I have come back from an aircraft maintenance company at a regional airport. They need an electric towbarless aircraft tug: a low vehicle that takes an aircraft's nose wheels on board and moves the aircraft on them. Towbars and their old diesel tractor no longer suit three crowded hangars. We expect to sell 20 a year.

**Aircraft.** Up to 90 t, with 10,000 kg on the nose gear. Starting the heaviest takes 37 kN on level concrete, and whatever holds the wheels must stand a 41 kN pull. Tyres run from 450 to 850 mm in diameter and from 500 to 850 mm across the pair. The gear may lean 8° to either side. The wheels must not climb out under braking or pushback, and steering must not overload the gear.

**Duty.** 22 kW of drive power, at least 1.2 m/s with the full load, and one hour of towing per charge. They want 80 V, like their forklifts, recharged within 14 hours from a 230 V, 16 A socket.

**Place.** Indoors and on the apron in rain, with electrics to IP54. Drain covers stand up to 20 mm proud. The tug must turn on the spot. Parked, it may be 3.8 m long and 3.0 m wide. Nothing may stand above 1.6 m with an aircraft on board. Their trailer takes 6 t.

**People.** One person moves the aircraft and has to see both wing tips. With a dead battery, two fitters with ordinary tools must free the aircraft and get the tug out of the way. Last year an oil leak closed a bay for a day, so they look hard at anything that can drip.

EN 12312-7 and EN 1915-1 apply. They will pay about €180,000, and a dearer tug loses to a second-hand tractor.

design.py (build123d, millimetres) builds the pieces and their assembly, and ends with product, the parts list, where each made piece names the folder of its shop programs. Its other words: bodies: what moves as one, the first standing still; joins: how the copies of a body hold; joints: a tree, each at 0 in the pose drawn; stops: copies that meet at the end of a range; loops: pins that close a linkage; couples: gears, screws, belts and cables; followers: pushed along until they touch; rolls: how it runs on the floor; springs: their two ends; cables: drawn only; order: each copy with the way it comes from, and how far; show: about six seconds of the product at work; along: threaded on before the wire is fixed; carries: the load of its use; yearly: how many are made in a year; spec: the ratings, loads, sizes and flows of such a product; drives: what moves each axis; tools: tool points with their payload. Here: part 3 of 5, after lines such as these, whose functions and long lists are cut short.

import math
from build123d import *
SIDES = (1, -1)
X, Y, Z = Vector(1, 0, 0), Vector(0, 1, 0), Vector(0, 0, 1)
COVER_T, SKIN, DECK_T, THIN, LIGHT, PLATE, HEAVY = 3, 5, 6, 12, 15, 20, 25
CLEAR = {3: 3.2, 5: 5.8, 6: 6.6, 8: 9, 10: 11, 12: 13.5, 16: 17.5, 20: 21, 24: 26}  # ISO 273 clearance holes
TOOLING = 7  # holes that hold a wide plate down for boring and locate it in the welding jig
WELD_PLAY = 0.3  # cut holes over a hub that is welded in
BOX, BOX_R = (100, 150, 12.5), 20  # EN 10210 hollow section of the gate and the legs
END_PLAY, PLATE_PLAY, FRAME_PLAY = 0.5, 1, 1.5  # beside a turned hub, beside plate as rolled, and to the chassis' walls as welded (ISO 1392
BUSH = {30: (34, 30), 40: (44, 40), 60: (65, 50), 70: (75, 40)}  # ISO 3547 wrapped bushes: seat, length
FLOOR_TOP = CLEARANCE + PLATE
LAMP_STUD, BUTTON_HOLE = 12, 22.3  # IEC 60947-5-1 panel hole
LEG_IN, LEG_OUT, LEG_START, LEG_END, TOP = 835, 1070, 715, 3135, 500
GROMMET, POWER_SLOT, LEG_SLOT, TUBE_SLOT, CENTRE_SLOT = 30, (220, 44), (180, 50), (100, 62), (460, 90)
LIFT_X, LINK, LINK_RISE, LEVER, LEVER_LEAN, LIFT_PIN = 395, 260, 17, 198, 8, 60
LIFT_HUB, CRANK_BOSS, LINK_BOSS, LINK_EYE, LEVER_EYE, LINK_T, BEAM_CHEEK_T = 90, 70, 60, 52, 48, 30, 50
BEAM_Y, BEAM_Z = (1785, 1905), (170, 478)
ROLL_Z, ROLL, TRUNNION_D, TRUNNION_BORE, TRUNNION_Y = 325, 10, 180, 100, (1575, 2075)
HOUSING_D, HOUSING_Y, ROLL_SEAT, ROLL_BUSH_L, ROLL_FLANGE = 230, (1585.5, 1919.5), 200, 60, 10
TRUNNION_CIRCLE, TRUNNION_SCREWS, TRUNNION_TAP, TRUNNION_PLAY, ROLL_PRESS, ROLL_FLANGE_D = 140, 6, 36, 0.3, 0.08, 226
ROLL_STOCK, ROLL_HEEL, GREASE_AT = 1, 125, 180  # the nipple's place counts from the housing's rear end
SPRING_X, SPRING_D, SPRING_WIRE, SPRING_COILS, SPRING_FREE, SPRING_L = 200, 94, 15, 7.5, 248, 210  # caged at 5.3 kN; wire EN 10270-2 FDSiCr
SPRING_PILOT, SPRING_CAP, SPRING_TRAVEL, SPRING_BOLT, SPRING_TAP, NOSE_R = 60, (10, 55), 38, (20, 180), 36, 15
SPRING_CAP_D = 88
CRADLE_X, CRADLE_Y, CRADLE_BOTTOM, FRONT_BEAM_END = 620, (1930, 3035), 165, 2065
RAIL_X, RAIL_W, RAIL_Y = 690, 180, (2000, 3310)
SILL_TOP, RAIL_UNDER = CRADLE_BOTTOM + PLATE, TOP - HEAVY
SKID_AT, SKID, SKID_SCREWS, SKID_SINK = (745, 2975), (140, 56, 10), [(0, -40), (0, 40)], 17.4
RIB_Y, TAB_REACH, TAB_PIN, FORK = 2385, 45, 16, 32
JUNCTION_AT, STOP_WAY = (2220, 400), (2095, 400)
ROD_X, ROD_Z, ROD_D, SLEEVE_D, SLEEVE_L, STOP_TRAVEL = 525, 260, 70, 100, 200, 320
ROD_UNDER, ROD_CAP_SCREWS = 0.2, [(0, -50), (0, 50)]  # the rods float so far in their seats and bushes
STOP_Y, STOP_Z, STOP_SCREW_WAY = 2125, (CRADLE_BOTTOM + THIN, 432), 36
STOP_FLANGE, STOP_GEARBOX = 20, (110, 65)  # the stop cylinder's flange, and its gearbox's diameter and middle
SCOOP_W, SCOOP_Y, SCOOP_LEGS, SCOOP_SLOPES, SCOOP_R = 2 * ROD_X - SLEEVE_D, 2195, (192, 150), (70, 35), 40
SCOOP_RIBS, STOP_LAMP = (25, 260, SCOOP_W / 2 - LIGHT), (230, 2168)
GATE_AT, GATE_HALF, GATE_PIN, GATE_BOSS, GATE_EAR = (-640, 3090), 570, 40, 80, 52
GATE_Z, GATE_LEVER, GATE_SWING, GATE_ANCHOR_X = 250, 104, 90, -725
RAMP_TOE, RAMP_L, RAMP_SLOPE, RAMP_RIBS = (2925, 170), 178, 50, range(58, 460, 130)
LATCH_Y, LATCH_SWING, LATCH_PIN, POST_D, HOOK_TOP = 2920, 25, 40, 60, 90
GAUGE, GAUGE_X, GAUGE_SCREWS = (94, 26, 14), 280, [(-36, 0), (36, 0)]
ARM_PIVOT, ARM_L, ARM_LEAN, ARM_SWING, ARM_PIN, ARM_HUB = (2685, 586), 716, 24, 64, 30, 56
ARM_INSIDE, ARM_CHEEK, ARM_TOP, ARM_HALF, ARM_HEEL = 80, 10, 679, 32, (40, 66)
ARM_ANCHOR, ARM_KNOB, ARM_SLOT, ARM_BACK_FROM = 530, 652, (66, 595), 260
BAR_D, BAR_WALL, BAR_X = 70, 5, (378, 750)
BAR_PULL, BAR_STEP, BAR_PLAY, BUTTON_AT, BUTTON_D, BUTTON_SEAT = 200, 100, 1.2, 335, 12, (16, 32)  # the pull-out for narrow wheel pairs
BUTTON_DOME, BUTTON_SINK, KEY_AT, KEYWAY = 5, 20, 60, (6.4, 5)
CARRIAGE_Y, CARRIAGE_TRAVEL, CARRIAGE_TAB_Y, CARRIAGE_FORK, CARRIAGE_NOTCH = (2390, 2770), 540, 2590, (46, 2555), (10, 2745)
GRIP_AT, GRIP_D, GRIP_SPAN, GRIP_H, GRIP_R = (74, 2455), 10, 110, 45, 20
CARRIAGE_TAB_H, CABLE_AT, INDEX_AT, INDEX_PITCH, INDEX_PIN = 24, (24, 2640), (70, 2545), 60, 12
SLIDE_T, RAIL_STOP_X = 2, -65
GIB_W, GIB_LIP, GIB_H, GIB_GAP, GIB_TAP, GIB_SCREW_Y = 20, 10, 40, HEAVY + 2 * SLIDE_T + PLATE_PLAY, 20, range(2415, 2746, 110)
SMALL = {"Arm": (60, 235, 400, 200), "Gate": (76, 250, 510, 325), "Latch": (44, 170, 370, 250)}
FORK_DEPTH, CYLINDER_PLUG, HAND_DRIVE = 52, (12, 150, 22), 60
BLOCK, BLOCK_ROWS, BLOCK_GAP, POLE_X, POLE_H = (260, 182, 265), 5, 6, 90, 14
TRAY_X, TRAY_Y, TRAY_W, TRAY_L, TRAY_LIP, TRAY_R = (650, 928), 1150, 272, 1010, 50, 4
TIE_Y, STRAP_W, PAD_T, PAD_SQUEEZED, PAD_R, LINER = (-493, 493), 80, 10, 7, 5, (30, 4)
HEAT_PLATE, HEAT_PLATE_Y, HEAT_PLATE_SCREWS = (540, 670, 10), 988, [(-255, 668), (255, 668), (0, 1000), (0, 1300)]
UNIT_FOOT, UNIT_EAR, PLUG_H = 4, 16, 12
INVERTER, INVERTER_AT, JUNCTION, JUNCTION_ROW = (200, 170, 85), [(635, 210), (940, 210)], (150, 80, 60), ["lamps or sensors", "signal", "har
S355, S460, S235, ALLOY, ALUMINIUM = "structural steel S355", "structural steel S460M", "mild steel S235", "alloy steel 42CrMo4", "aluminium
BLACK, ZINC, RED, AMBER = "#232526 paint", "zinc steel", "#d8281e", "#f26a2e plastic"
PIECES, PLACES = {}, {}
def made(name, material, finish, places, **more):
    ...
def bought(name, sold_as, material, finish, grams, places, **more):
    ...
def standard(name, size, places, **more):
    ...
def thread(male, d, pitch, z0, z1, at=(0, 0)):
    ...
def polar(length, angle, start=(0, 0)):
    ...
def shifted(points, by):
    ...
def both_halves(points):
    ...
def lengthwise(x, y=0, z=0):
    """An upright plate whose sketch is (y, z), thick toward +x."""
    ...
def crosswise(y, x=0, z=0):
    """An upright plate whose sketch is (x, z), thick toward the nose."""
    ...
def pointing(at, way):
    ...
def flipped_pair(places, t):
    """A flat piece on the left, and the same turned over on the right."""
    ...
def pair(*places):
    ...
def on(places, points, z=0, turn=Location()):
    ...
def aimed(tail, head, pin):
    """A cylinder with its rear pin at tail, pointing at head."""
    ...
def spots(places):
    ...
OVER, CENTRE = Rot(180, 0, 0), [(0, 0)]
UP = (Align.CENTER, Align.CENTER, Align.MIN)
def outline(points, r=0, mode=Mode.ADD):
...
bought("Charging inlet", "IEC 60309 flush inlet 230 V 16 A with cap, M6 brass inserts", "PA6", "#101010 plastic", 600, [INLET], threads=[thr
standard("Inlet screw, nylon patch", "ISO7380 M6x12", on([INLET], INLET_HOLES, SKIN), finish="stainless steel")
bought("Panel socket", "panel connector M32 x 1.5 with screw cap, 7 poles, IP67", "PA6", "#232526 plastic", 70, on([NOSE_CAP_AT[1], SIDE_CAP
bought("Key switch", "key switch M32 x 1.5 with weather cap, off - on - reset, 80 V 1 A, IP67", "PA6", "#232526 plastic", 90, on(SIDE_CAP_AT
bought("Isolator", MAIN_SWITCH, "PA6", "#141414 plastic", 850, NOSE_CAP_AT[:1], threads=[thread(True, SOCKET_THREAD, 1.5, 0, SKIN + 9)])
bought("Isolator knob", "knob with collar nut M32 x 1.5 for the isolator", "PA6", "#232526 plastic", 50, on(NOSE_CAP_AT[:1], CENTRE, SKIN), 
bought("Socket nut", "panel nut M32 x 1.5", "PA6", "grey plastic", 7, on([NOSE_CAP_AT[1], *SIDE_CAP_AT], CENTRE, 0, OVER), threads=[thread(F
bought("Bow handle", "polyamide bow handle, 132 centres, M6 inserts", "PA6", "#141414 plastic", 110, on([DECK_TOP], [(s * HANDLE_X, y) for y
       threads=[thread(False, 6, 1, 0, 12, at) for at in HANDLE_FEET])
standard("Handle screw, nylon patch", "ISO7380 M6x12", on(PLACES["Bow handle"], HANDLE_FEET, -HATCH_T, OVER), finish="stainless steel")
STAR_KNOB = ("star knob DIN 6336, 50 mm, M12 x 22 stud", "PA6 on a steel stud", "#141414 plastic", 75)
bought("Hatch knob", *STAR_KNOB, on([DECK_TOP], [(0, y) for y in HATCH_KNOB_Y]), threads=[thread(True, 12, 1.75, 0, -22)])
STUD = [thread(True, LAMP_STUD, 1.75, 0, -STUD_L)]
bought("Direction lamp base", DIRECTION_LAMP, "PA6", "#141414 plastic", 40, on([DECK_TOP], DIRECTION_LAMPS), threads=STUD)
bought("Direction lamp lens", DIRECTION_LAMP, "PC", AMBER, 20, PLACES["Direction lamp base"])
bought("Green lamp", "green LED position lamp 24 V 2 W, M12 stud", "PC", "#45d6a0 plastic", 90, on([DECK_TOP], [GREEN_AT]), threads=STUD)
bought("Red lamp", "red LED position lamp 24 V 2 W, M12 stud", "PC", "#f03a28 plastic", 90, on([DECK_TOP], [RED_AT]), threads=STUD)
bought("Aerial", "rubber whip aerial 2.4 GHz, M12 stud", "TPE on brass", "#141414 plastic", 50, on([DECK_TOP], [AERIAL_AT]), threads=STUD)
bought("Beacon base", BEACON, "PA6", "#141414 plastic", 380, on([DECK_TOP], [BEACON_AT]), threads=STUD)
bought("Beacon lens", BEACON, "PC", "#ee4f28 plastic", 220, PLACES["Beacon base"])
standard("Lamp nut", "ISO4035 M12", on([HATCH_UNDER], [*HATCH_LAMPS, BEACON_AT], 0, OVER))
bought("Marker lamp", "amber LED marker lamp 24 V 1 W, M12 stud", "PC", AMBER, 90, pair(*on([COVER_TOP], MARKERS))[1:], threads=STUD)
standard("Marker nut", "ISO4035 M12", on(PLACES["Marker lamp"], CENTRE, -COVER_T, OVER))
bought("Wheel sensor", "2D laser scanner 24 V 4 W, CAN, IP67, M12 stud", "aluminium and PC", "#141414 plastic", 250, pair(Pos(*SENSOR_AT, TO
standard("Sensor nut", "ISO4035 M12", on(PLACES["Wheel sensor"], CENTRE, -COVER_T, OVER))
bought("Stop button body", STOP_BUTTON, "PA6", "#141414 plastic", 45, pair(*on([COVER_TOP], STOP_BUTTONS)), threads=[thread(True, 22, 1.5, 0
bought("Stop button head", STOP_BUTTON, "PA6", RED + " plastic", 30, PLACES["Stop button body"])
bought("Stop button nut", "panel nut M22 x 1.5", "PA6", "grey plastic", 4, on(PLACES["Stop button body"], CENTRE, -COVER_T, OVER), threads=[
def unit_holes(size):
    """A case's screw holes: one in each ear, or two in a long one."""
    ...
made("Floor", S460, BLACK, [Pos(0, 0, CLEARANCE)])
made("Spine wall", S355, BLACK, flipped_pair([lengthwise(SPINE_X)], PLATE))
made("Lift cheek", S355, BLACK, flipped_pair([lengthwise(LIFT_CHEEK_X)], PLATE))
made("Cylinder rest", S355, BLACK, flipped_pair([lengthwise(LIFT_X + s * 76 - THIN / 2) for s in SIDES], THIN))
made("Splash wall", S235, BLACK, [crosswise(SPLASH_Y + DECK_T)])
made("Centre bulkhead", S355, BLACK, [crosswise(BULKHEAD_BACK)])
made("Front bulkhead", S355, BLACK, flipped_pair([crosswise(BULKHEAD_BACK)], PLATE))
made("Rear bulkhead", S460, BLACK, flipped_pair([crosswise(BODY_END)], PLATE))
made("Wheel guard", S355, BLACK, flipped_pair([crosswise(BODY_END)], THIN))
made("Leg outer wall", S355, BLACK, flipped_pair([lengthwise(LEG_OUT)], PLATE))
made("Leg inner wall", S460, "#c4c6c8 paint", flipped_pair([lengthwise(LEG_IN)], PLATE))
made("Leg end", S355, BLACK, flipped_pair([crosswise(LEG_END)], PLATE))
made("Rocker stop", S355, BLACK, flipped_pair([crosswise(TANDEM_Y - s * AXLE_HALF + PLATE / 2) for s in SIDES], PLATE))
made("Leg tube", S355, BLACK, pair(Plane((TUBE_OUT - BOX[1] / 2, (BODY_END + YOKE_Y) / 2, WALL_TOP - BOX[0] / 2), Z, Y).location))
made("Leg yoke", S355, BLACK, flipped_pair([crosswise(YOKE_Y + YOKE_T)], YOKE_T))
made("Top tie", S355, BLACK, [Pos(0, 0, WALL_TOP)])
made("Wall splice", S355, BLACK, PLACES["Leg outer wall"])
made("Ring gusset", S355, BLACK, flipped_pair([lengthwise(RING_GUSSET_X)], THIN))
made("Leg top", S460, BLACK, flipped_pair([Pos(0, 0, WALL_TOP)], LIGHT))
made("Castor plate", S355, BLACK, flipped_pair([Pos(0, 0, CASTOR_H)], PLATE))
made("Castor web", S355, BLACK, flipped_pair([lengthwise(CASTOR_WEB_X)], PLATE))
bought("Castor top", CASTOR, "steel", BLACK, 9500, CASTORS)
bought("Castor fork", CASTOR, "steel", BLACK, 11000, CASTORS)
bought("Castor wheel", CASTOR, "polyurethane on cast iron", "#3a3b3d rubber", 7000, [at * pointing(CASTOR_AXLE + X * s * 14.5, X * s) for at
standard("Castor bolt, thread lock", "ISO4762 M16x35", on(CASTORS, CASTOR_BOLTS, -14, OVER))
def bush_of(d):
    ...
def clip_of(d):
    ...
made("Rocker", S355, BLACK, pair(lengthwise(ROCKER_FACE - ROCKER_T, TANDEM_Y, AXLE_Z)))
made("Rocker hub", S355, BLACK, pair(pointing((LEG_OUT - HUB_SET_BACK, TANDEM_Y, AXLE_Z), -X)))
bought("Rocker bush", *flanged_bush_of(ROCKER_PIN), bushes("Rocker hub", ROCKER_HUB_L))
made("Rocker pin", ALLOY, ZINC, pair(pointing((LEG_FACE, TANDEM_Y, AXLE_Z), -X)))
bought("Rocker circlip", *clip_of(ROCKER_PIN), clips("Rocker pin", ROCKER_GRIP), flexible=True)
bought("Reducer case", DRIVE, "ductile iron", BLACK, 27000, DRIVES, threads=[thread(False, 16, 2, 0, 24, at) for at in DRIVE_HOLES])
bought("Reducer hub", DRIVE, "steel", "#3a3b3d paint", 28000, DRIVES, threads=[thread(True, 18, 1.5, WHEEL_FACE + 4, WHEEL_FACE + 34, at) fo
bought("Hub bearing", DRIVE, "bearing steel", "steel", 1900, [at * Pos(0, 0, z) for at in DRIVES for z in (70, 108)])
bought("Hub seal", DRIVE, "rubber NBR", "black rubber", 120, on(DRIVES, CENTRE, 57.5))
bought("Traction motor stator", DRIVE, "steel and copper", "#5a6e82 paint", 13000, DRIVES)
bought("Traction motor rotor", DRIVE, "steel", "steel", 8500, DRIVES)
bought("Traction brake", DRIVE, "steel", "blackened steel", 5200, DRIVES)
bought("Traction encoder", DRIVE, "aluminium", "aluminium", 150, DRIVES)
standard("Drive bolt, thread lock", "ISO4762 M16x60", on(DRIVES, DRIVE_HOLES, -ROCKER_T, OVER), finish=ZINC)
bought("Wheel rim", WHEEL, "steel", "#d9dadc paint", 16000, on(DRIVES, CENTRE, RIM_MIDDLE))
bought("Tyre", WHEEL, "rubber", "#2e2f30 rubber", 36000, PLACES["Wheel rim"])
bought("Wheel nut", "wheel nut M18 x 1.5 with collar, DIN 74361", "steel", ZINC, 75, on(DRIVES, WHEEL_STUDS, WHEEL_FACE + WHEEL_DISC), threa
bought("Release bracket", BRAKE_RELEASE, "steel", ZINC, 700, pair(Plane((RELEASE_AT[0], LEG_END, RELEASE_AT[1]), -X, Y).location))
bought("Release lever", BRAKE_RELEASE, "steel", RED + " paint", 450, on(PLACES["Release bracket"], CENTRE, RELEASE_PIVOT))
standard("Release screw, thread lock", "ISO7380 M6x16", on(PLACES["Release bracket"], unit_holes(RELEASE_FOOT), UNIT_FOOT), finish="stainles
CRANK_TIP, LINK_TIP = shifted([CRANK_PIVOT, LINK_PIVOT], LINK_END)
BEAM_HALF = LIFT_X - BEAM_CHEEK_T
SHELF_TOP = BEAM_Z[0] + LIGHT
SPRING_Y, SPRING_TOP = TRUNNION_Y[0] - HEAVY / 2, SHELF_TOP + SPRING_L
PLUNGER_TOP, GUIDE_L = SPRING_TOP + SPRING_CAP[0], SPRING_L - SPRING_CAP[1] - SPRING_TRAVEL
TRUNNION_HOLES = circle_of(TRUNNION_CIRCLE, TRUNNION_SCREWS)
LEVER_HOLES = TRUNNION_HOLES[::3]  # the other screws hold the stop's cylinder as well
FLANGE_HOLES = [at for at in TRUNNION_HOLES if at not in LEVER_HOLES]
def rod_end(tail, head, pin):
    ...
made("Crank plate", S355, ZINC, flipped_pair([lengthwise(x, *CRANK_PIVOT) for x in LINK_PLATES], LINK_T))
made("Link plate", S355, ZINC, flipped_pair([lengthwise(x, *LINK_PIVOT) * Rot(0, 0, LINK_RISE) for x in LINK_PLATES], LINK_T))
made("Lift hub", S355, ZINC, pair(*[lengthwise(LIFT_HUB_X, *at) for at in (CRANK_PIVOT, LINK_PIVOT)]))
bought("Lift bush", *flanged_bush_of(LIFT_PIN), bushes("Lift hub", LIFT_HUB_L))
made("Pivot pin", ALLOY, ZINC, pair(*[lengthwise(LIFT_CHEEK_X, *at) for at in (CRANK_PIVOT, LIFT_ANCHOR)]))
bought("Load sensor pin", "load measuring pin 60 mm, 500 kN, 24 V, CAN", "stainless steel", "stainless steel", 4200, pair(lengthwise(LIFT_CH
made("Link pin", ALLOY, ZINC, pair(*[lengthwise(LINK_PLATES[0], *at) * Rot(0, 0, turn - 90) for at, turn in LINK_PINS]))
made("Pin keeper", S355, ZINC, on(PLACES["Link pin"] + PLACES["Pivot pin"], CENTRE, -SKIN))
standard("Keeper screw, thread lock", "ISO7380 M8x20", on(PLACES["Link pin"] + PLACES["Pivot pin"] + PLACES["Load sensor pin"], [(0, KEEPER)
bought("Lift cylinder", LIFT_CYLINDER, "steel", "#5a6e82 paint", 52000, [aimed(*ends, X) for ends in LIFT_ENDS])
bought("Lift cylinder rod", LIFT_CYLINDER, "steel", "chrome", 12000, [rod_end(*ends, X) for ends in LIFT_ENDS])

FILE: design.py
def make_centring_spring():
    with BuildPart() as piece:
        rounds(SPRING_D, 0, SPRING_L)
        bores(SPRING_D - 2 * SPRING_WIRE, 0, SPRING_L)
    return piece.part


def make_spring_guide():
    with BuildPart() as piece:
        rounds(SPRING_PILOT, 0, GUIDE_L)
        bores(CLEAR[SPRING_BOLT[0]], 0, GUIDE_L)
    return piece.part


def make_spring_cap():
    # Its bolt cages the spring, so that the rising side lets go and the other pushes with all its preload
    with BuildPart() as piece:
        head, pilot = SPRING_CAP
        turned([(0, -head), (SPRING_CAP_D, -head), (SPRING_CAP_D, 0), (SPRING_PILOT, 0), (SPRING_PILOT, pilot - 2), (SPRING_PILOT - 4, pilot), (0, pilot)])
        bores(SPRING_BOLT[0], pilot - SPRING_TAP, pilot)
    return piece.part


def make_spring_bolt():
    return cap_screw(*SPRING_BOLT)


made("Beam cheek", S355, ZINC, flipped_pair([lengthwise(x) for x in (BEAM_HALF, LIFT_X)], BEAM_CHEEK_T))
bought("Beam bush", *bush_of(LIFT_PIN), pair(*[lengthwise(x, *at) for x in (BEAM_HALF, LIFT_X) for at in (CRANK_TIP, LINK_TIP)]))
made("Beam web", S355, ZINC, [crosswise(BEAM_Y[0] + PLATE), crosswise(BEAM_Y[1])])
made("Beam top", S355, ZINC, [Pos(0, 0, BEAM_Z[1] - LIGHT)])
made("Beam shelf", S355, ZINC, [Pos(0, 0, BEAM_Z[0])])
made("Roll housing", S355, ZINC, [crosswise(HOUSING_Y[1], 0, ROLL_Z)])
made("Shelf gusset", S355, ZINC, flipped_pair([lengthwise(HOUSING_D / 2)], LIGHT))
bought("Grease nipple", "cone grease nipple DIN 71412, M8", "steel", ZINC, 5, [Pos(0, HOUSING_Y[1] - GREASE_AT, ROLL_Z + HOUSING_D / 2)], threads=[thread(True, 8, 1.25, 0, -8)])
made("Roll bush", "phosphor bronze", "bronze", [pointing((0, y, ROLL_Z), Y * s) for y, s in zip(HOUSING_Y, SIDES)])
made("Roll lever", S355, ZINC, [crosswise(TRUNNION_Y[0], 0, ROLL_Z)])
standard("Roll lever screw, thread lock", "ISO4762 M16x50", on(PLACES["Roll lever"], LEVER_HOLES, HEAVY), finish=ZINC)
made("Centring spring", "spring steel", "blackened steel", pair(Pos(SPRING_X, SPRING_Y, SHELF_TOP)))
made("Spring guide", S355, ZINC, PLACES["Centring spring"])
made("Spring cap", ALLOY, ZINC, on(PLACES["Centring spring"], CENTRE, SPRING_L, OVER))
standard("Spring bolt, thread lock", "ISO4762 M20x180", on(PLACES["Centring spring"], CENTRE, 0, OVER), finish=ZINC)

# ---- Cradle

CRADLE_OUT, RAIL_OUT = CRADLE_X + PLATE, RAIL_X + RAIL_W / 2
BEAM_TOP = RAIL_UNDER - PLATE
BRACKET_Y = FRONT_BEAM_END + SLEEVE_L + STOP_TRAVEL + 2 * END_PLAY + HEAVY
HOOK_X = CRADLE_OUT + PLATE + PLATE_PLAY
LATCH_GRIP = 3 * PLATE + HEAVY + 2 * PLATE_PLAY
GATE_BOSS_L = 2 * (GATE_Z - SILL_TOP - END_PLAY)
GATE_GRIP = GATE_BOSS_L + 2 * (PLATE + END_PLAY)
GATE_Y = GATE_AT[1]
RIB_WAY = (RAIL_X + 40, JUNCTION_AT[1] + 20)


def cradle_web(rods):
    with BuildPart() as piece:
        with BuildSketch():
            patch((-CRADLE_X, CRADLE_X), (SILL_TOP, BEAM_TOP))
            holes([(0, ROLL_Z)], TRUNNION_D - TRUNNION_PLAY + WELD_PLAY)
            if rods:
                holes(both_halves([(ROD_X, ROD_Z)]), ROD_D)
                holes(both_halves([(ROD_X - 120, ROD_Z), (ROD_X, ROD_Z + 120)]), TOOLING)
        extrude(amount=HEAVY)
    return piece.part


def make_cradle_front_web():
    return cradle_web(rods=False)


def make_cradle_rear_web():
    return cradle_web(rods=True)


def make_cradle_flange():
    with BuildPart() as piece:
        with BuildSketch():
            patch((-CRADLE_X, CRADLE_X), (CRADLE_Y[0], FRONT_BEAM_END))
        extrude(amount=PLATE)
    return piece.part


def cradle_wall(latch):
    with BuildPart() as piece:
        with BuildSketch():
            patch(CRADLE_Y, (SILL_TOP, RAIL_UNDER))
            holes(shifted(unit_holes(JUNCTION), JUNCTION_AT), 6)
            if latch:
                holes([(LATCH_Y, GATE_Z)], LATCH_PIN)
                holes([STOP_WAY], GROMMET)
                holes([polar(100, angle, (LATCH_Y, GATE_Z)) for angle in (50, 115, 180)], TOOLING)
        extrude(amount=PLATE)
    return piece.part


def make_latch_wall():
    return cradle_wall(latch=True)


def make_hinge_wall():
    return cradle_wall(latch=False)


def make_latch_sill():
    with BuildPart() as piece:
        with BuildSketch():
            patch((CRADLE_X, RAIL_OUT), (CRADLE_Y[0], GATE_Y + 70), 4)
            holes(shifted(SKID_SCREWS, SKID_AT), 6)
        extrude(amount=PLATE)
    return piece.part


def hinge_end(start):
    """The eye for the gate's pin, on a plate that runs forward to start."""
    patch((-RAIL_OUT, -CRADLE_OUT), (start, GATE_Y))
    outline([(-RAIL_OUT, GATE_Y), (-RAIL_OUT, CRADLE_Y[1]), (-CRADLE_X, CRADLE_Y[1]), polar(GATE_EAR, -40, GATE_AT), polar(GATE_EAR, 110, GATE_AT)])
    with Locations(GATE_AT):
        Circle(GATE_EAR)
    holes([GATE_AT], GATE_PIN)
    holes(shifted([(-110, -30), (-110, -200), (-30, -200)], GATE_AT), TOOLING)


def make_hinge_sill():
    with BuildPart() as piece:
        with BuildSketch():
            patch((-RAIL_OUT, -CRADLE_X), CRADLE_Y)
            hinge_end(CRADLE_Y[0])
            holes(shifted(SKID_SCREWS, (-SKID_AT[0], SKID_AT[1])), 6)
        extrude(amount=PLATE)
    return piece.part


def make_skid():
    # The lowered cradle leans on it under the open gate's weight
    with BuildPart() as piece:
        with BuildSketch():
            SlotOverall(*SKID[:2], rotation=90)
        extrude(amount=SKID[2])
        with Locations(*[(x, y, SKID[2]) for x, y in SKID_SCREWS]):
            CounterSinkHole(CLEAR[6] / 2, SKID_SINK / 2, counter_sink_angle=90)
    return piece.part


SKID_HEAD = 13.4


def make_skid_screw():
    # ISO 10642
    with BuildPart() as piece:
        turned([(0, -20), (4.8, -20), (6, -19.4), (6, -3.7), (SKID_HEAD, 0), (0, 0)])
        hexagon(4, -2.5, 0, mode=Mode.SUBTRACT)
    return piece.part


def make_hinge_lug():
    with BuildPart() as piece:
        with BuildSketch():
            hinge_end(LATCH_Y - 60)
        extrude(amount=PLATE)
    return piece.part


def make_cradle_rib():
    # Anchors the gate's or the latch's cylinder
    with BuildPart() as piece:
        with BuildSketch():
            patch((CRADLE_OUT, RAIL_OUT - 5), (SILL_TOP, RAIL_UNDER))
            holes([RIB_WAY], 56)
        extrude(amount=THIN)
    return piece.part


INDEX_HOLES = [(INDEX_AT[0], INDEX_AT[1] + y) for y in range(0, CARRIAGE_TRAVEL + 1, INDEX_PITCH)]
RAIL_STOPS = [(RAIL_STOP_X, CARRIAGE_Y[0] - 7), (0, CARRIAGE_NOTCH[1] + CARRIAGE_TRAVEL + 7)]


def make_rail():
    with BuildPart() as piece:
        with BuildSketch():
            patch((-RAIL_W / 2, RAIL_W / 2), RAIL_Y, 24)
            holes(INDEX_HOLES, INDEX_PIN + 0.5)
            holes(RAIL_STOPS, 8)
            slot((CABLE_AT[0], CABLE_AT[1] + CARRIAGE_TRAVEL / 2), CARRIAGE_TRAVEL + 60, HEAVY, 90)
            holes([(abs(at.X) - RAIL_X, at.Y + HAND_DRIVE) for at in (GATE_TAIL, LATCH_TAIL)], HEAVY)  # a socket wrench reaches the hand drives of gate and latch
        extrude(amount=HEAVY)
    return piece.part

def make_rod_bracket():
    with BuildPart() as piece:
        with BuildSketch():
            inner = 3 - SLEEVE_D / 2  # the scoop passes beside it
            outline([(y, x) for x, y in both_halves([(70, CRADLE_X - ROD_X), (70, inner + 25), (45, inner)])])
            holes(CENTRE, ROD_D)
            holes(ROD_CAP_SCREWS, 8)
        extrude(amount=HEAVY)
    return piece.part


def make_latch_cheek():
    # Carries the hook's pin, and seats the gate's post behind a lead-in
    with BuildPart() as piece:
        with BuildSketch():
            seat = GATE_Z - POST_D / 2 - 0.2
            outline([(LATCH_Y - 60, SILL_TOP), (GATE_Y + 65, SILL_TOP), (GATE_Y + 65, seat - 14), (GATE_Y + 20, seat), (GATE_Y - POST_D / 2, seat),
                     (GATE_Y - POST_D / 2, GATE_Z + 80), (LATCH_Y + 70, GATE_Z + 80), (LATCH_Y + 40, GATE_Z + 50), (LATCH_Y - 60, GATE_Z + 50)], 5)
            holes([(LATCH_Y, GATE_Z)], LATCH_PIN)
        extrude(amount=PLATE)
    return piece.part


def tab(reach):
    # Stands in the fork of a small cylinder
    with BuildPart() as piece:
        with BuildSketch():
            lug(reach, TAB_PIN, 44)
            holes(CENTRE, TAB_PIN)
        extrude(amount=THIN)
    return piece.part


def make_cradle_tab():
    return tab(TAB_REACH)


def make_trunnion():
    # Hollow roll pin
    with BuildPart() as piece:
        length = TRUNNION_Y[1] - TRUNNION_Y[0]
        add(hub(TRUNNION_D - TRUNNION_PLAY, TRUNNION_BORE, length))
        bores(16, length - TRUNNION_TAP, length, TRUNNION_HOLES)
    return piece.part


GATE_TAIL, GATE_HEAD = Vector(GATE_ANCHOR_X, RIB_Y + TAB_REACH, GATE_Z), Vector(*polar(GATE_LEVER, 180 - GATE_SWING / 2, GATE_AT), GATE_Z)
LATCH_HEAD = Vector(HOOK_X + HEAVY / 2, LATCH_Y, GATE_Z + HOOK_TOP + TAB_REACH)
LATCH_TAIL = Vector(LATCH_HEAD.X, RIB_Y + TAB_REACH, LATCH_HEAD.Z)
MID_TAB = Pos(0, 0, -THIN / 2)
made("Cradle front web", S355, ZINC, [crosswise(CRADLE_Y[0] + HEAVY)])
made("Cradle rear web", S355, ZINC, [crosswise(FRONT_BEAM_END)])
made("Cradle flange", S355, ZINC, [Pos(0, 0, CRADLE_BOTTOM), Pos(0, 0, BEAM_TOP)])
made("Trunnion", S355, ZINC, [crosswise(TRUNNION_Y[1], 0, ROLL_Z)])
made("Latch wall", S355, ZINC, [lengthwise(CRADLE_X)])
made("Hinge wall", S355, ZINC, [lengthwise(-CRADLE_OUT)])
made("Latch sill", S355, ZINC, [Pos(0, 0, CRADLE_BOTTOM)])
made("Hinge sill", S355, ZINC, [Pos(0, 0, CRADLE_BOTTOM)])
made("Hinge lug", S355, ZINC, [Pos(0, 0, CRADLE_BOTTOM + GATE_GRIP - PLATE)])
made("Skid", "acetal (POM)", "white plastic", pair(Pos(*SKID_AT, CRADLE_BOTTOM) * OVER))
standard("Skid screw, nylon patch", "ISO10642 M6x20", on(PLACES["Skid"], SKID_SCREWS, SKID[2] - (SKID_SINK - SKID_HEAD) / 2), finish="stainless steel")
made("Cradle rib", S355, ZINC, flipped_pair([crosswise(RIB_Y)], THIN))
made("Rail", S355, ZINC, flipped_pair([Pos(RAIL_X, 0, RAIL_UNDER)], HEAVY))
made("Rod bracket", S355, ZINC, flipped_pair([crosswise(BRACKET_Y, ROD_X, ROD_Z)], HEAVY))
made("Latch cheek", S355, ZINC, [lengthwise(CRADLE_OUT), lengthwise(HOOK_X + HEAVY + PLATE_PLAY)])
made("Cradle tab", S355, ZINC, [Plane(LATCH_TAIL, -Z, X).location * MID_TAB, Pos(GATE_TAIL) * MID_TAB])

# ---- Wheel stop

SCOOP_TOP = (SCOOP_Y, STOP_Z[1])
SCOOP_KNEE = polar(SCOOP_LEGS[0], -SCOOP_SLOPES[0], SCOOP_TOP)
SCOOP_TOE = polar(SCOOP_LEGS[1] - 30, -SCOOP_SLOPES[1], SCOOP_KNEE)
ROD_L = BRACKET_Y - CRADLE_Y[0] - HEAVY - 2 * END_PLAY
ROD_PROFILE = [(ROD_D - 0.8, 0), (ROD_D - ROD_UNDER, 1), (ROD_D - ROD_UNDER, ROD_L - 1), (ROD_D - 0.8, ROD_L)]
LAMP_WAY = (STOP_LAMP[0], STOP_WAY[1] - 10)
STOP_SEAT = TRUNNION_Y[0] - HEAVY
STOP_REACH = STOP_Y - STOP_SEAT


def make_stop_plate():
    with BuildPart() as piece:
        with BuildSketch():
            patch((-ROD_X - 70, ROD_X + 70), STOP_Z, 20)
            holes(both_halves([(ROD_X, ROD_Z)]), SLEEVE_D + WELD_PLAY)
            holes(both_halves([LAMP_WAY]), GROMMET)
            holes([(0, ROLL_Z)], CLEAR[16])
        extrude(amount=PLATE)
    return piece.part


def make_scoop():
    # The tyres' front support
    legs = []
    for length in SCOOP_LEGS:
        with BuildSketch() as leg:
            patch((-SCOOP_W / 2, SCOOP_W / 2), (0, length))
            if not legs:  # the way to the cylinder's screw
                run, rise = polar(1, SCOOP_SLOPES[0])
                holes([(0, (STOP_Z[1] - ROLL_Z + run * THIN / 2) / rise)], STOP_SCREW_WAY)
        legs.append(leg.sketch)
    return folded(THIN, SCOOP_R, legs, SCOOP_LEGS[:1], [SCOOP_SLOPES[0] - SCOOP_SLOPES[1]])


def make_scoop_rib():
    with BuildPart() as piece:
        with BuildSketch():
            outline([(STOP_Y + PLATE, STOP_Z[0]), (SCOOP_TOE[0], STOP_Z[0]), SCOOP_TOE, SCOOP_KNEE, SCOOP_TOP, (STOP_Y + PLATE, STOP_Z[1])])
            holes([(SCOOP_KNEE[0], STOP_Z[0] + 30)], 24)  # vent for plating
        extrude(amount=LIGHT)
    return piece.part


def make_stop_sole():
    # Closes the stop to a box, which bears the tyres' twist
    with BuildPart() as piece:
        with BuildSketch():
            patch((-SCOOP_W / 2, SCOOP_W / 2), (STOP_Y, SCOOP_KNEE[0] + (SCOOP_KNEE[1] - STOP_Z[0]) / math.tan(math.radians(SCOOP_SLOPES[1]))))
        extrude(amount=THIN)
    return piece.part


def make_sleeve_gusset():
    # Backs the front end of a sleeve
    with BuildPart() as piece:
        with BuildSketch():
            front = FRONT_BEAM_END + 8
            outline([(STOP_Y, STOP_Z[0]), (STOP_Y, ROD_Z + 110), (front, ROD_Z + 35), (front, ROD_Z - 35)])
        extrude(amount=LIGHT)
    return piece.part


def make_stop_top():
    with BuildPart() as piece:
        with BuildSketch():
            patch((-SCOOP_W / 2, SCOOP_W / 2), (STOP_Y, SCOOP_Y), 3)
            holes(both_halves([STOP_LAMP]), LAMP_STUD)
        extrude(amount=THIN)
    return piece.part


def make_stop_sleeve():
    return seated_hub(SLEEVE_D, BUSH[ROD_D], SLEEVE_L)


def make_stop_bush():
    return wrapped_bush(ROD_D)


def make_guide_rod():
    # Tempered bar, ground and hard-chromed
    with BuildPart() as piece:
        turned([(0, 0), *ROD_PROFILE, (0, ROD_L)])
    return piece.part


def make_rod_cap():
    with BuildPart() as piece:
        with BuildSketch():
            SlotOverall(128, 50, rotation=90)
            holes(ROD_CAP_SCREWS, CLEAR[8])
        extrude(amount=DECK_T)
    return piece.part


def make_rod_cap_screw():
    return cap_screw(8, 20)


def make_stop_cylinder():
    # Its tube lies in the trunnion; flange, angle gearbox, motor and hand drive stand ahead of it, under the rear hatch
    with BuildPart() as piece:
        (box, middle), tube, end = STOP_GEARBOX, TRUNNION_BORE - 2, STOP_REACH - 40
        with BuildSketch():
            RectangleRounded(box + 2, 160, 16)
            holes(FLANGE_HOLES, CLEAR[16])
        extrude(amount=-STOP_FLANGE)
        tail = -STOP_FLANGE - middle - box / 2
        turned([(0, tail), (box, tail), (box, 0), (tube, 0), (tube, end - 3), (tube - 6, end), (60.2, end), (60.2, 90), (0, 90)])
        with BuildSketch(Plane((0, 0, -STOP_FLANGE - middle), z_dir=X)):
            Circle(47)
        extrude(amount=240)
        with BuildSketch(Plane((0, 0, -STOP_FLANGE - middle), z_dir=-X)):
            Circle(13)  # keyed M23 socket
        extrude(amount=box / 2 + PLUG_H)
        with BuildSketch(Plane((0, 0, -STOP_FLANGE - middle), z_dir=-Y)):
            RegularPolygon(19 / 2, 6, major_radius=False)
        extrude(amount=box / 2 + 20)
    return piece.part


def make_stop_cylinder_rod():
    # Its end bears on the stop plate, between two ribs; the screw only draws the stop back
    with BuildPart() as piece:
        rounds(60, 90.5, STOP_REACH)
        bores(16, STOP_REACH - 32, STOP_REACH)
    return piece.part


def make_stop_cylinder_screw():
    return cap_screw(16, 70)


def make_stop_rod_screw():
    return cap_screw(16, 45)


# The nose load wedges the stop forward with 82 kN, and with 110 kN at the peak push
STOP_CYLINDER = "electric cylinder 80 V 2 kW, 20 kN, holds 160 kN, 30 mm/s, stroke 320, self-locking, hand drive, encoder and end switches"
made("Stop plate", S355, ZINC, [crosswise(STOP_Y + PLATE)])
made("Scoop", S355, ZINC, [Pos(0, *SCOOP_TOP) * Rot(-SCOOP_SLOPES[0], 0, 0)])
made("Scoop rib", S355, ZINC, flipped_pair([lengthwise(x) for x in SCOOP_RIBS], LIGHT))
made("Stop sole", S355, ZINC, [Pos(0, 0, CRADLE_BOTTOM)])
made("Sleeve gusset", S355, ZINC, flipped_pair([lengthwise(SCOOP_RIBS[-1])], LIGHT))
made("Stop top", S355, ZINC, [Pos(0, 0, STOP_Z[1])])
made("Stop sleeve", S355, ZINC, pair(pointing((ROD_X, FRONT_BEAM_END + END_PLAY, ROD_Z), Y)))
bought("Stop bush", *bush_of(ROD_D), bushes("Stop sleeve", SLEEVE_L))
bought("Stop lamp", "amber LED guide lamp 24 V 2 W, M12 stud", "PC", AMBER, 140, pair(Pos(*STOP_LAMP, STOP_Z[1] + THIN) * Rot(0, 0, 90)), threads=STUD)
made("Guide rod", ALLOY, "chrome", pair(crosswise(BRACKET_Y - END_PLAY, ROD_X, ROD_Z)))
made("Rod cap", S235, ZINC, pair(Plane((ROD_X, BRACKET_Y, ROD_Z), X, Y).location))
standard("Rod cap screw, thread lock", "ISO4762 M8x20", on(PLACES["Rod cap"], ROD_CAP_SCREWS, DECK_T), finish=ZINC)
bought("Stop cylinder", STOP_CYLINDER, "steel", BLACK, 34000, [Plane((0, STOP_SEAT, ROLL_Z), X, Y).location])
bought("Stop cylinder rod", STOP_CYLINDER, "steel", "chrome", 7000, PLACES["Stop cylinder"], threads=[thread(False, 16, 2, STOP_REACH, STOP_REACH - 32)])
standard("Stop cylinder screw, thread lock", "ISO4762 M16x70", on(PLACES["Stop cylinder"], FLANGE_HOLES, -STOP_FLANGE, OVER), finish=ZINC)
standard("Stop rod screw, thread lock", "ISO4762 M16x45", on(PLACES["Stop cylinder"], CENTRE, STOP_REACH + PLATE), finish=ZINC)

# ---- Gate and latch

GATE_NECK = -GATE_AT[0] - GATE_HALF - LIGHT
POST_X = (GATE_HALF - 110, CRADLE_X + LATCH_GRIP + 8)
GAUGE_HOLES = [s * GAUGE_X + x for s in SIDES for x, _ in GAUGE_SCREWS]


def make_gate_beam():
    with BuildPart() as piece:
        add(hollow_section(2 * GATE_HALF))
        with Locations(*[pointing((0, 0, z), X) for z in GAUGE_HOLES]):
            Cylinder(3, BOX[0], align=UP, mode=Mode.SUBTRACT)
    return piece.part


def make_strain_sensor():
    # One behind each tyre reads the gate's bending; their difference is the nose gear's torque, which limits the steering
    with BuildPart() as piece:
        with BuildSketch():
            RectangleRounded(*GAUGE[:2], 4)
            holes(GAUGE_SCREWS, CLEAR[6])
        extrude(amount=GAUGE[2])
    return piece.part


def make_strain_sensor_screw():
    return cap_screw(6, 25)


def make_gate_end():
    with BuildPart() as piece:
        with BuildSketch():
            RectangleRounded(*BOX[:2], 6)
            holes(CENTRE, POST_D + WELD_PLAY)  # takes the post, or vents the beam
        extrude(amount=LIGHT)
    return piece.part


def make_post_collar():
    # Backs the post inside the beam
    with BuildPart() as piece:
        with BuildSketch():
            depth, height, wall = BOX
            RectangleRounded(depth - 2 * wall - WELD_PLAY, height - 2 * wall - WELD_PLAY, BOX_R)
            holes(CENTRE, POST_D + WELD_PLAY)
        extrude(amount=LIGHT)
    return piece.part


def make_gate_post():
    with BuildPart() as piece:
        length = POST_X[1] - POST_X[0]
        turned([(0, 0), (POST_D, 0), (POST_D, length - 3), (POST_D - 6, length), (0, length)])
    return piece.part


def gate_knuckle(lever):
    with BuildPart() as piece:
        with BuildSketch():
            Circle(GATE_EAR)
            patch((0, GATE_NECK), (-BOX[0] / 2, BOX[0] / 2))
            if lever:
                tip = polar(GATE_LEVER, 180 - GATE_SWING / 2)
                strap((0, 0), 30, tip, TAB_PIN)
                holes([tip], TAB_PIN)
            holes(CENTRE, GATE_BOSS + WELD_PLAY)
        extrude(amount=THIN)
    return piece.part


def make_gate_ear():
    return gate_knuckle(lever=False)


def make_gate_lever():
    return gate_knuckle(lever=True)


def make_gate_boss():
    return seated_hub(GATE_BOSS, BUSH[GATE_PIN], GATE_BOSS_L)


def make_gate_bush():
    return wrapped_bush(GATE_PIN)


def make_gate_pin():
    return headed_pin(GATE_PIN, GATE_GRIP)


def make_gate_circlip():
    return circlip(GATE_PIN)


def make_gate_ramp():
    # The tyres' rear support
    with BuildPart() as piece:
        with BuildSketch():
            patch((-SCOOP_W / 2, SCOOP_W / 2), (0, RAMP_L - 0.5), 5)
        extrude(amount=THIN)
    return piece.part


def make_ramp_rib():
    with BuildPart() as piece:
        with BuildSketch():
            face, slope = GATE_Y - BOX[0] / 2, math.tan(math.radians(RAMP_SLOPE))
            toe, top = polar(12, RAMP_SLOPE, RAMP_TOE), (face, RAMP_TOE[1] + (face - RAMP_TOE[0]) * slope)
            outline([toe, (toe[0], RAMP_TOE[1]), (face, GATE_Z - BOX[1] / 2 + BOX_R), top])
        extrude(amount=LIGHT)
    return piece.part


def make_latch_hook():
    # Its pivot lies in line with the pull on the post
    with BuildPart() as piece:
        with BuildSketch():
            throat = GATE_Y - LATCH_Y + POST_D / 2 + 2
            outline([(-45, -40), (45, -40), (110, POST_D / 2 + 0.5), (throat, POST_D / 2 + 0.5), (throat, -22), (throat + 36, -22), (throat + 56, 40), (throat + 20, HOOK_TOP), (-45, HOOK_TOP)], 12)
            holes(CENTRE, LATCH_PIN)
        extrude(amount=HEAVY)
    return piece.part


def make_hook_tab():
    return tab(TAB_REACH)


def make_latch_pin():
    return headed_pin(LATCH_PIN, LATCH_GRIP)


def make_latch_circlip():
    return circlip(LATCH_PIN)


made("Gate beam", S355, ZINC, [lengthwise(0, GATE_Y, GATE_Z)])
made("Gate end", S355, ZINC, pair(lengthwise(GATE_HALF, GATE_Y, GATE_Z)))
made("Gate post", S355, ZINC, [lengthwise(POST_X[0], GATE_Y, GATE_Z)])
made("Post collar", S355, ZINC, [lengthwise(POST_X[0] + 10, GATE_Y, GATE_Z)])
made("Gate ear", S355, ZINC, [Pos(*GATE_AT, GATE_Z + s * 48) * MID_TAB for s in SIDES])
made("Gate lever", S355, ZINC, [Pos(*GATE_AT, GATE_Z) * MID_TAB])
made("Gate boss", S355, ZINC, [Pos(*GATE_AT, SILL_TOP + END_PLAY)])
bought("Gate bush", *bush_of(GATE_PIN), bushes("Gate boss", GATE_BOSS_L))
made("Gate pin", ALLOY, ZINC, [Pos(*GATE_AT, CRADLE_BOTTOM)])
bought("Gate circlip", *clip_of(GATE_PIN), clips("Gate pin", GATE_GRIP), flexible=True)
made("Gate ramp", S355, ZINC, [Pos(0, *RAMP_TOE) * Rot(RAMP_SLOPE, 0, 0)])
made("Ramp rib", S355, ZINC, flipped_pair([lengthwise(x) for x in RAMP_RIBS], LIGHT))
bought("Strain sensor", "bolt-on strain sensor 24 V, 1000 microstrain, CAN, IP67", "stainless steel", "stainless steel", 150, pair(Plane((GAUGE_X, GATE_Y + BOX[0] / 2, GATE_Z), X, Y).location))
standard("Strain sensor screw, thread lock", "ISO4762 M6x25", on(PLACES["Strain sensor"], GAUGE_SCREWS, GAUGE[2]), finish="stainless steel")
made("Latch hook", S355, ZINC, [lengthwise(HOOK_X, LATCH_Y, GATE_Z)])
made("Hook tab", S355, ZINC, [lengthwise(*LATCH_HEAD) * MID_TAB])
made("Latch pin", ALLOY, ZINC, [lengthwise(CRADLE_X, LATCH_Y, GATE_Z)])
bought("Latch circlip", *clip_of(LATCH_PIN), clips("Latch pin", LATCH_GRIP), flexible=True)

# ---- Hold-downs. In an arm's own frame x points to its back, y along it and z across the tug

CARRIAGE_UNDER = TOP + SLIDE_T
CARRIAGE_TOP = CARRIAGE_UNDER + THIN
CARRIAGE_HALF = RAIL_W / 2 + END_PLAY + GIB_W
CARRIAGE_MIDDLE = sum(CARRIAGE_Y) / 2
GIB_L = CARRIAGE_Y[1] - CARRIAGE_Y[0]
GIB_HOLES = [(0, y - CARRIAGE_MIDDLE) for y in GIB_SCREW_Y]
GIB_X = CARRIAGE_HALF - GIB_W / 2
ARM_HUB_L = ARM_INSIDE + 2 * ARM_CHEEK + 12
ARM_GRIP = ARM_HUB_L + 2 * (END_PLAY + THIN)
ARMS = [lengthwise(s * RAIL_X, *ARM_PIVOT) * Rot(0, 0, ARM_LEAN) for s in SIDES]
ARM_TAPER = math.degrees(math.atan2(ARM_HEEL[1] - ARM_HALF, ARM_TOP - ARM_HEEL[0]))
ARM_SHELF = ARM_ANCHOR + TAB_REACH


def make_carriage():
    with BuildPart() as piece:
        with BuildSketch():
            # The folded arm's cylinder lies in the fork, the rail's rear stop in the notch
            outline(both_halves([CARRIAGE_FORK, (CARRIAGE_FORK[0], CARRIAGE_Y[0]), *[(CARRIAGE_HALF, y) for y in CARRIAGE_Y], (CARRIAGE_NOTCH[0], CARRIAGE_Y[1]), CARRIAGE_NOTCH]), 6)
            holes(both_halves(shifted(GIB_HOLES, (GIB_X, CARRIAGE_MIDDLE))), CLEAR[8])
            holes([INDEX_AT], 20)
            holes([CABLE_AT], 24)
        extrude(amount=THIN)
    return piece.part


def make_gib():
    # Hooks under the rail's edge
    with BuildPart() as piece:
        block(GIB_W, GIB_L, -GIB_H, 0)
        block(GIB_LIP, GIB_L, -GIB_H, -GIB_GAP, (-(GIB_W + GIB_LIP) / 2, 0))
        bores(8, -GIB_TAP, 0, GIB_HOLES)
    return piece.part


def make_slide_strip():
    # Bonded by its steel back under the carriage or on a gib's lip
    with BuildPart() as piece:
        with BuildSketch():
            RectangleRounded(GIB_LIP - 1, GIB_L - 12, 1)
        extrude(amount=SLIDE_T)
    return piece.part


def make_carriage_grip():
    # Low, so that a push doesn't cock the carriage
    with BuildPart() as piece:
        half = GRIP_SPAN / 2
        with BuildLine(Plane.YZ) as bow:
            FilletPolyline((-half, 0), (-half, GRIP_H), (half, GRIP_H), (half, 0), radius=GRIP_R)
        with BuildSketch():
            with Locations((0, -half)):
                Circle(GRIP_D / 2)
        sweep(path=bow.wire())
    return piece.part


def make_carriage_lug():
    with BuildPart() as piece:
        with BuildSketch():
            lug(ARM_PIVOT[1] - CARRIAGE_TOP, 32, 130)
            holes(CENTRE, ARM_PIN)
        extrude(amount=THIN)
    return piece.part


def make_carriage_tab():
    return tab(CARRIAGE_TAB_H)


def make_gib_screw():
    return cap_screw(8, 25)


def make_rail_stop_screw():
    return cap_screw(8, 20)


def make_index_plunger_body():
    with BuildPart() as piece:
        rounds(20, END_PLAY - THIN, 0)
        hexagon(22, 0, 18)
        bores(INDEX_PIN + 0.06, -THIN, 18)
    return piece.part


def make_index_plunger_pin():
    with BuildPart() as piece:
        tip = -THIN - SLIDE_T - 10
        turned([(0, tip), (INDEX_PIN - 2, tip), (INDEX_PIN, tip + 1), (INDEX_PIN, 18), (20, 18), (20, 28), (31, 34), (31, 39), (22, 43), (0, 43)])
    return piece.part


INDEX_PLUNGER = "short index plunger M20x1.5, pin 12, travel 12, spring-loaded"
made("Carriage", S355, ZINC, flipped_pair([Pos(RAIL_X, 0, CARRIAGE_UNDER)], THIN))
made("Gib", S355, ZINC, [Pos(s * RAIL_X, CARRIAGE_MIDDLE, CARRIAGE_UNDER) * Rot(0, 0, turn) * Pos(GIB_X, 0) for s in SIDES for turn in (0, 180)])
bought("Slide strip", "steel-backed plain bearing strip 9 x 2, PTFE lined", "steel", "#55585a paint", 45,
       [gib * Pos(-(GIB_W + GIB_LIP + 1) / 2, 0, z) for gib in PLACES["Gib"] for z in (-SLIDE_T, -GIB_GAP)])
made("Carriage grip", S235, ZINC, pair(Pos(RAIL_X + GRIP_AT[0], GRIP_AT[1], CARRIAGE_TOP)))
made("Carriage lug", S355, ZINC, pair(*[lengthwise(RAIL_X + x, *ARM_PIVOT) for x in (-ARM_GRIP / 2, ARM_GRIP / 2 - THIN)]))
ARM_HEADS = [Vector(s * RAIL_X, CARRIAGE_TAB_Y, CARRIAGE_TOP + CARRIAGE_TAB_H) for s in SIDES]
made("Carriage tab", S355, ZINC, [lengthwise(*at) * MID_TAB for at in ARM_HEADS])
standard("Gib screw, thread lock", "ISO4762 M8x25", on(PLACES["Gib"], GIB_HOLES, THIN), finish=ZINC)
standard("Rail stop screw, thread lock", "ISO4762 M8x20", pair(*on([Pos(RAIL_X, 0, TOP)], RAIL_STOPS)), finish=ZINC)
bought("Index plunger body", INDEX_PLUNGER, "steel", ZINC, 60, pair(Pos(RAIL_X + INDEX_AT[0], INDEX_AT[1], CARRIAGE_TOP)), threads=[thread(True, 20, 1.5, 0, END_PLAY - THIN)])
bought("Index plunger pin", INDEX_PLUNGER, "steel", "black", 60, PLACES["Index plunger body"])

def make_arm_cheek():
    with BuildPart() as piece:
        with BuildSketch():
            Circle(42)
            outline([(-ARM_HALF, 0), polar(42, -26), ARM_HEEL[::-1], (ARM_HALF, ARM_TOP), (-ARM_HALF, ARM_TOP)])
            holes(CENTRE, ARM_HUB + WELD_PLAY)
            holes([(0, ARM_ANCHOR)], 28)  # the cylinder's pin goes in here
            holes([(0, ARM_KNOB)], CLEAR[12])
        extrude(amount=ARM_CHEEK)
    return piece.part


def make_arm_front():
    # The cylinder swings through its slot
    with BuildPart() as piece:
        with BuildSketch():
            patch((-ARM_INSIDE / 2 - SKIN, ARM_INSIDE / 2 + SKIN), (ARM_HEEL[0], ARM_TOP))
            slot((0, 0), 2 * ARM_SLOT[1], ARM_SLOT[0], 90)
        extrude(amount=SKIN)
    return piece.part


def make_arm_back():
    with BuildPart() as piece:
        with BuildSketch():
            patch((-ARM_INSIDE / 2 - SKIN, ARM_INSIDE / 2 + SKIN), (ARM_BACK_FROM - ARM_TOP, -1), 3)
        extrude(amount=SKIN)
    return piece.part


def make_arm_shelf():
    # Carries the cylinder's tab and the bar's stems
    with BuildPart() as piece:
        with BuildSketch():
            Rectangle(2 * ARM_HALF, ARM_INSIDE)
        extrude(amount=THIN)
    return piece.part


def make_arm_tab():
    return tab(TAB_REACH)


def make_arm_hub():
    return seated_hub(ARM_HUB, BUSH[ARM_PIN], ARM_HUB_L)


def make_arm_bush():
    return wrapped_bush(ARM_PIN)


def make_arm_pin():
    return headed_pin(ARM_PIN, ARM_GRIP)


def make_arm_circlip():
    return circlip(ARM_PIN)


BAR_L = BAR_X[1] - BAR_X[0]
EXTENSION_D, EXTENSION_L = BAR_D - 2 * BAR_WALL - BAR_PLAY, BAR_L - 7
BUTTON_HOLES, BUTTON_HOLE_D, BUTTON_TRAVEL = [BUTTON_AT - pull for pull in range(0, BAR_PULL + 1, BAR_STEP)], BUTTON_D + 0.5, BAR_WALL + BUTTON_DOME + 1
BUTTON_FLOOR = pointing((EXTENSION_D / 2 - BUTTON_SEAT[1], 0, BUTTON_AT), X)


def make_hold_down_bar():
    with BuildPart() as piece:
        rounds(BAR_D, 0, BAR_L)
        bores(BAR_D - 2 * BAR_WALL, 0, BAR_L)
        with Locations(*[pointing((BAR_D / 2, 0, z), X) for z in BUTTON_HOLES]):
            CounterSinkHole(BUTTON_HOLE_D / 2, BUTTON_SINK / 2, 2 * BAR_WALL, 90)  # room for a thumb
        with Locations(pointing((0, 0, KEY_AT), X)):
            Cylinder(3, BAR_D, align=UP, mode=Mode.SUBTRACT)
    return piece.part


def make_bar_extension():
    # Pulls out of the bar; its head is the bar's inner end
    with BuildPart() as piece:
        turned([(0, -SKIN), (BAR_D - 4, -SKIN), (BAR_D - 4, 0), (EXTENSION_D, 0), (EXTENSION_D, EXTENSION_L - 2), (EXTENSION_D - 4, EXTENSION_L), (0, EXTENSION_L)])
        with Locations(BUTTON_FLOOR):
            Cylinder(BUTTON_SEAT[0] / 2, BAR_D, align=UP, mode=Mode.SUBTRACT)
            Cylinder(3, 2 * BAR_D, mode=Mode.SUBTRACT)  # to drive the button out
        with BuildSketch(Plane.YZ.offset(EXTENSION_D / 2)):  # the key screw runs in this closed groove
            with Locations((0, KEY_AT + BAR_PULL / 2)):
                SlotCenterToCenter(BAR_PULL, KEYWAY[0], rotation=90)
        extrude(amount=-KEYWAY[1], mode=Mode.SUBTRACT)
    return piece.part


def make_key_screw():
    return button_screw(10)


def make_snap_button_body():
    # Pressed in, and shut in between its seat's floor and the bar's bore
    with BuildPart() as piece:
        rounds(BUTTON_SEAT[0] + 0.1, 0, BUTTON_SEAT[1] - 1.1)
        bores(BUTTON_D + 0.06, 2, BUTTON_SEAT[1])
    return piece.part


def make_snap_button_pin():
    # Its dome stands proud of the bar; pressed in, it slips under the wall and finds the next hole
    with BuildPart() as piece:
        rounds(BUTTON_D, 2 + BUTTON_TRAVEL, BUTTON_SEAT[1] + (BAR_D - EXTENSION_D) / 2 + BUTTON_DOME)
        fillet(piece.edges().group_by(Axis.Z)[-1], BUTTON_DOME)
    return piece.part


def make_bar_cap():
    with BuildPart() as piece:
        with BuildSketch():
            Circle(BAR_D / 2 - 2)
            holes(CENTRE, 7)  # vent and drain for plating
        extrude(amount=SKIN)
    return piece.part


def make_bar_stem():
    # Plugs into the arm's top
    with BuildPart() as piece:
        with BuildSketch():
            patch((END_PLAY - ARM_HALF, ARM_HALF - END_PLAY), (ARM_SHELF + THIN, ARM_L - 20))
            holes([(0, ARM_L)], BAR_D)
            holes([(0, ARM_KNOB)], 12)
        extrude(amount=THIN)
    return piece.part


def in_arms(*places):
    return [arm * place for arm in ARMS for place in places]


BAR_AT = (ARMS[0] * Pos(0, ARM_L)).position
made("Arm cheek", S355, ZINC, in_arms(Pos(0, 0, ARM_INSIDE / 2), Pos(0, 0, -ARM_INSIDE / 2 - ARM_CHEEK)))
made("Arm front", S235, ZINC, in_arms(Pos(-ARM_HALF, 0) * Rot(0, -90, 0)))
made("Arm back", S235, ZINC, in_arms(Pos(ARM_HALF, ARM_TOP) * Rot(0, 0, ARM_TAPER) * Rot(0, 90, 0)))
made("Arm shelf", S355, ZINC, in_arms(Pos(0, ARM_SHELF) * Rot(-90, 0, 0)))
made("Arm tab", S355, ZINC, in_arms(Pos(0, ARM_ANCHOR) * Rot(0, 0, 180) * MID_TAB))
made("Arm hub", S355, ZINC, in_arms(Pos(0, 0, -ARM_HUB_L / 2)))
bought("Arm bush", *bush_of(ARM_PIN), bushes("Arm hub", ARM_HUB_L))
made("Arm pin", ALLOY, ZINC, pair(lengthwise(RAIL_X - ARM_GRIP / 2, *ARM_PIVOT)))
bought("Arm circlip", *clip_of(ARM_PIN), clips("Arm pin", ARM_GRIP), flexible=True)
made("Hold-down bar", S355, ZINC, [Plane((s * BAR_X[0], BAR_AT.Y, BAR_AT.Z), Y, X * s).location for s in SIDES])
made("Bar cap", S235, ZINC, on(PLACES["Hold-down bar"], CENTRE, BAR_L))
made("Bar extension", "aluminium 6061-T6", "aluminium", PLACES["Hold-down bar"])
standard("Key screw, thread lock", "ISO7380 M6x10", [bar * pointing((BAR_D / 2, 0, KEY_AT), X) for bar in PLACES["Hold-down bar"]], finish="stainless steel")
SNAP_BUTTON = "press-in spring plunger 16 x 31, domed pin 12, travel 11"
bought("Snap button body", SNAP_BUTTON, "stainless steel", "stainless steel", 22, [bar * BUTTON_FLOOR for bar in PLACES["Hold-down bar"]])
bought("Snap button pin", SNAP_BUTTON, "stainless steel", "stainless steel", 20, PLACES["Snap button body"])
made("Bar stem", S355, ZINC, in_arms(*[Pos(0, 0, s * (ARM_INSIDE - THIN - PLATE_PLAY) / 2) * MID_TAB for s in SIDES]))
bought("Star knob", *STAR_KNOB, pair(ARMS[0] * Pos(0, ARM_KNOB, ARM_INSIDE / 2 + ARM_CHEEK)), threads=[thread(True, 12, 1.75, 0, -22)])

# ---- Small cylinders: in-line, with a fork at each end

def tube_cylinder(name, hand):
    # A socket wrench on its hexagon lifts the brake and winds it by hand
    with BuildPart() as piece:
        (d, drive, length, _), (out, along, reach) = SMALL[name], CYLINDER_PLUG
        turned([(0, -TAB_PIN), (FORK - 6, -TAB_PIN), (FORK, 3 - TAB_PIN), (FORK, 24), (d - 8, 28), (d, 34), (d, length - 6), (d - 10, length), (FORK + 0.2, length),
                (FORK + 0.2, drive), (0, drive)])
        block(out + 4, 16, along - 10, along + 10, (d / 2 + out / 2 - 2, 0))
        rounds(20, along - reach, along + reach, [(d / 2 + out, 0)])  # keyed M17 hybrid socket on a swivel elbow
        with BuildSketch(Plane((0, 0, HAND_DRIVE), z_dir=hand)):
            RegularPolygon(5, 6, major_radius=False)
        extrude(amount=d / 2 + 8)
        block(d, THIN + 1, -TAB_PIN, 20, mode=Mode.SUBTRACT)
        cross_round(TAB_PIN, d, mode=Mode.SUBTRACT)
    return piece.part


def forked_rod(name):
    # Its pin lies at the origin
    with BuildPart() as piece:
        length = SMALL[name][3]
        turned([(0, -length), (FORK, -length), (FORK, TAB_PIN - 3), (FORK - 6, TAB_PIN), (0, TAB_PIN)])
        block(FORK, THIN + 1, -FORK_DEPTH, TAB_PIN, mode=Mode.SUBTRACT)
        cross_round(TAB_PIN, FORK + 2, mode=Mode.SUBTRACT)
    return piece.part


def make_arm_cylinder():
    return tube_cylinder("Arm", -X)


def make_arm_cylinder_rod():
    return forked_rod("Arm")


def make_gate_cylinder():
    return tube_cylinder("Gate", Y)


def make_gate_cylinder_rod():
    return forked_rod("Gate")


def make_latch_cylinder():
    return tube_cylinder("Latch", X)


def make_latch_cylinder_rod():
    return forked_rod("Latch")


def make_fork_pin():
    return headed_pin(TAB_PIN, FORK)


def make_fork_circlip():
    return circlip(TAB_PIN)


ARM_TAILS = spots(in_arms(Pos(0, ARM_ANCHOR)))
ARM_CYLINDER = "electric cylinder 80 V 400 W, ball screw, 10000 N, 30 mm/s, stroke 110, brake, hand drive, disc-spring pack, encoder"
GATE_CYLINDER = "electric cylinder 80 V 400 W, ball screw, 10000 N, 30 mm/s, stroke 150, brake, hand drive, encoder and end switches"
LATCH_CYLINDER = "electric cylinder 80 V 100 W, ball screw, 1500 N, 45 mm/s, stroke 70, brake, hand drive, encoder and end switches"
bought("Arm cylinder", ARM_CYLINDER, "steel", "#141414 paint", 5200, [aimed(tail, head, X) for tail, head in zip(ARM_TAILS, ARM_HEADS)])
bought("Arm cylinder rod", ARM_CYLINDER, "stainless steel", "chrome", 1100, [rod_end(tail, head, X) for tail, head in zip(ARM_TAILS, ARM_HEADS)])
bought("Gate cylinder", GATE_CYLINDER, "steel", "#141414 paint", 8500, [aimed(GATE_TAIL, GATE_HEAD, Z)])
bought("Gate cylinder rod", GATE_CYLINDER, "stainless steel", "chrome", 1100, [rod_end(GATE_TAIL, GATE_HEAD, Z)])
bought("Latch cylinder", LATCH_CYLINDER, "steel", "#141414 paint", 2200, [aimed(LATCH_TAIL, LATCH_HEAD, X)])
bought("Latch cylinder rod", LATCH_CYLINDER, "stainless steel", "chrome", 600, [rod_end(LATCH_TAIL, LATCH_HEAD, X)])
FORKS = [(ARM_TAILS[0], X), (ARM_HEADS[0], X), (ARM_TAILS[1], -X), (ARM_HEADS[1], -X), (GATE_TAIL, Z), (GATE_HEAD, Z), (LATCH_TAIL, X), (LATCH_HEAD, X)]
made("Fork pin", ALLOY, ZINC, [pointing(at + way * FORK / 2, -way) for at, way in FORKS])
bought("Fork circlip", *clip_of(TAB_PIN), clips("Fork pin", FORK), flexible=True)

# ---- Batteries and electrics

TRAY_TOP = FLOOR_TOP + COVER_T
BLOCK_TOP = TRAY_TOP + BLOCK[2]
HEAT_TOP = FLOOR_TOP + HEAT_PLATE[2]
ROW_Y = [TRAY_Y + (k - (BLOCK_ROWS - 1) / 2) * (BLOCK[1] + BLOCK_GAP) for k in range(BLOCK_ROWS)]
TRAYS = [Pos(s * x, TRAY_Y, FLOOR_TOP) for s in SIDES for x in TRAY_X]
STRAP_SPAN = BLOCK_ROWS * (BLOCK[1] + BLOCK_GAP) + BLOCK_GAP
STRAP_FOOT = (TRAY_L - STRAP_SPAN) / 2
STRAP_H = BLOCK[2] + PAD_SQUEEZED
STRAP_LEGS, STRAP_BENDS = [STRAP_FOOT, STRAP_H, STRAP_SPAN, STRAP_H], [90, -90, -90, 90]


def make_battery_tray():
    sheets = []
    for width in (TRAY_LIP, TRAY_W, TRAY_LIP):
        with BuildSketch() as sheet:
            patch((-TRAY_L / 2, TRAY_L / 2), (0, width))
            if width == TRAY_W:
                holes([(y, TRAY_W / 2) for y in TIE_Y], CLEAR[10])
        sheets.append(sheet.sketch)
    return folded(COVER_T, TRAY_R, sheets, [TRAY_LIP, TRAY_W], [90, 90])


def make_battery_block():
    with BuildPart() as piece:
        w, d, h = BLOCK
        block(w, d, 0, h)
        chamfer(piece.edges(), TRAY_R)
        rounds(22, h, h + POLE_H, both_halves([(POLE_X, 0)]))
        for s in SIDES:  # lifting lugs
            block(12, 56, h, h + POLE_H, (s * 56, 0))
            block(12, 32, h, h + 8, (s * 56, 0), Mode.SUBTRACT)
    return piece.part


def make_battery_strap():
    return hat(STRAP_W, TRAY_R, STRAP_LEGS, STRAP_BENDS, [(0, TRAY_L / 2 - TIE_Y[1])], 10)


def make_battery_pad():
    # Self-adhesive; squeezed under the strap, it takes up the blocks' 2 mm of scatter
    with BuildPart() as piece:
        with BuildSketch():
            RectangleRounded(STRAP_W, STRAP_SPAN - 20, PAD_R)
        extrude(amount=PAD_T)
    return piece.part


def make_battery_spacer():
    # Sticks on its block and lifts out with it; it leaves the blocks room to swell and air on both sides
    with BuildPart() as piece:
        with BuildSketch():
            RectangleRounded(STRAP_W, 200, PAD_R)
        extrude(amount=BLOCK_GAP + 2)
    return piece.part


def make_tray_liner():
    # Self-adhesive; it grips the blocks' ends whatever their length
    with BuildPart() as piece:
        with BuildSketch():
            RectangleRounded(STRAP_SPAN - 20, LINER[0], PAD_R)
        extrude(amount=LINER[1])
    return piece.part


def make_strap_screw():
    return cap_screw(8, 20)
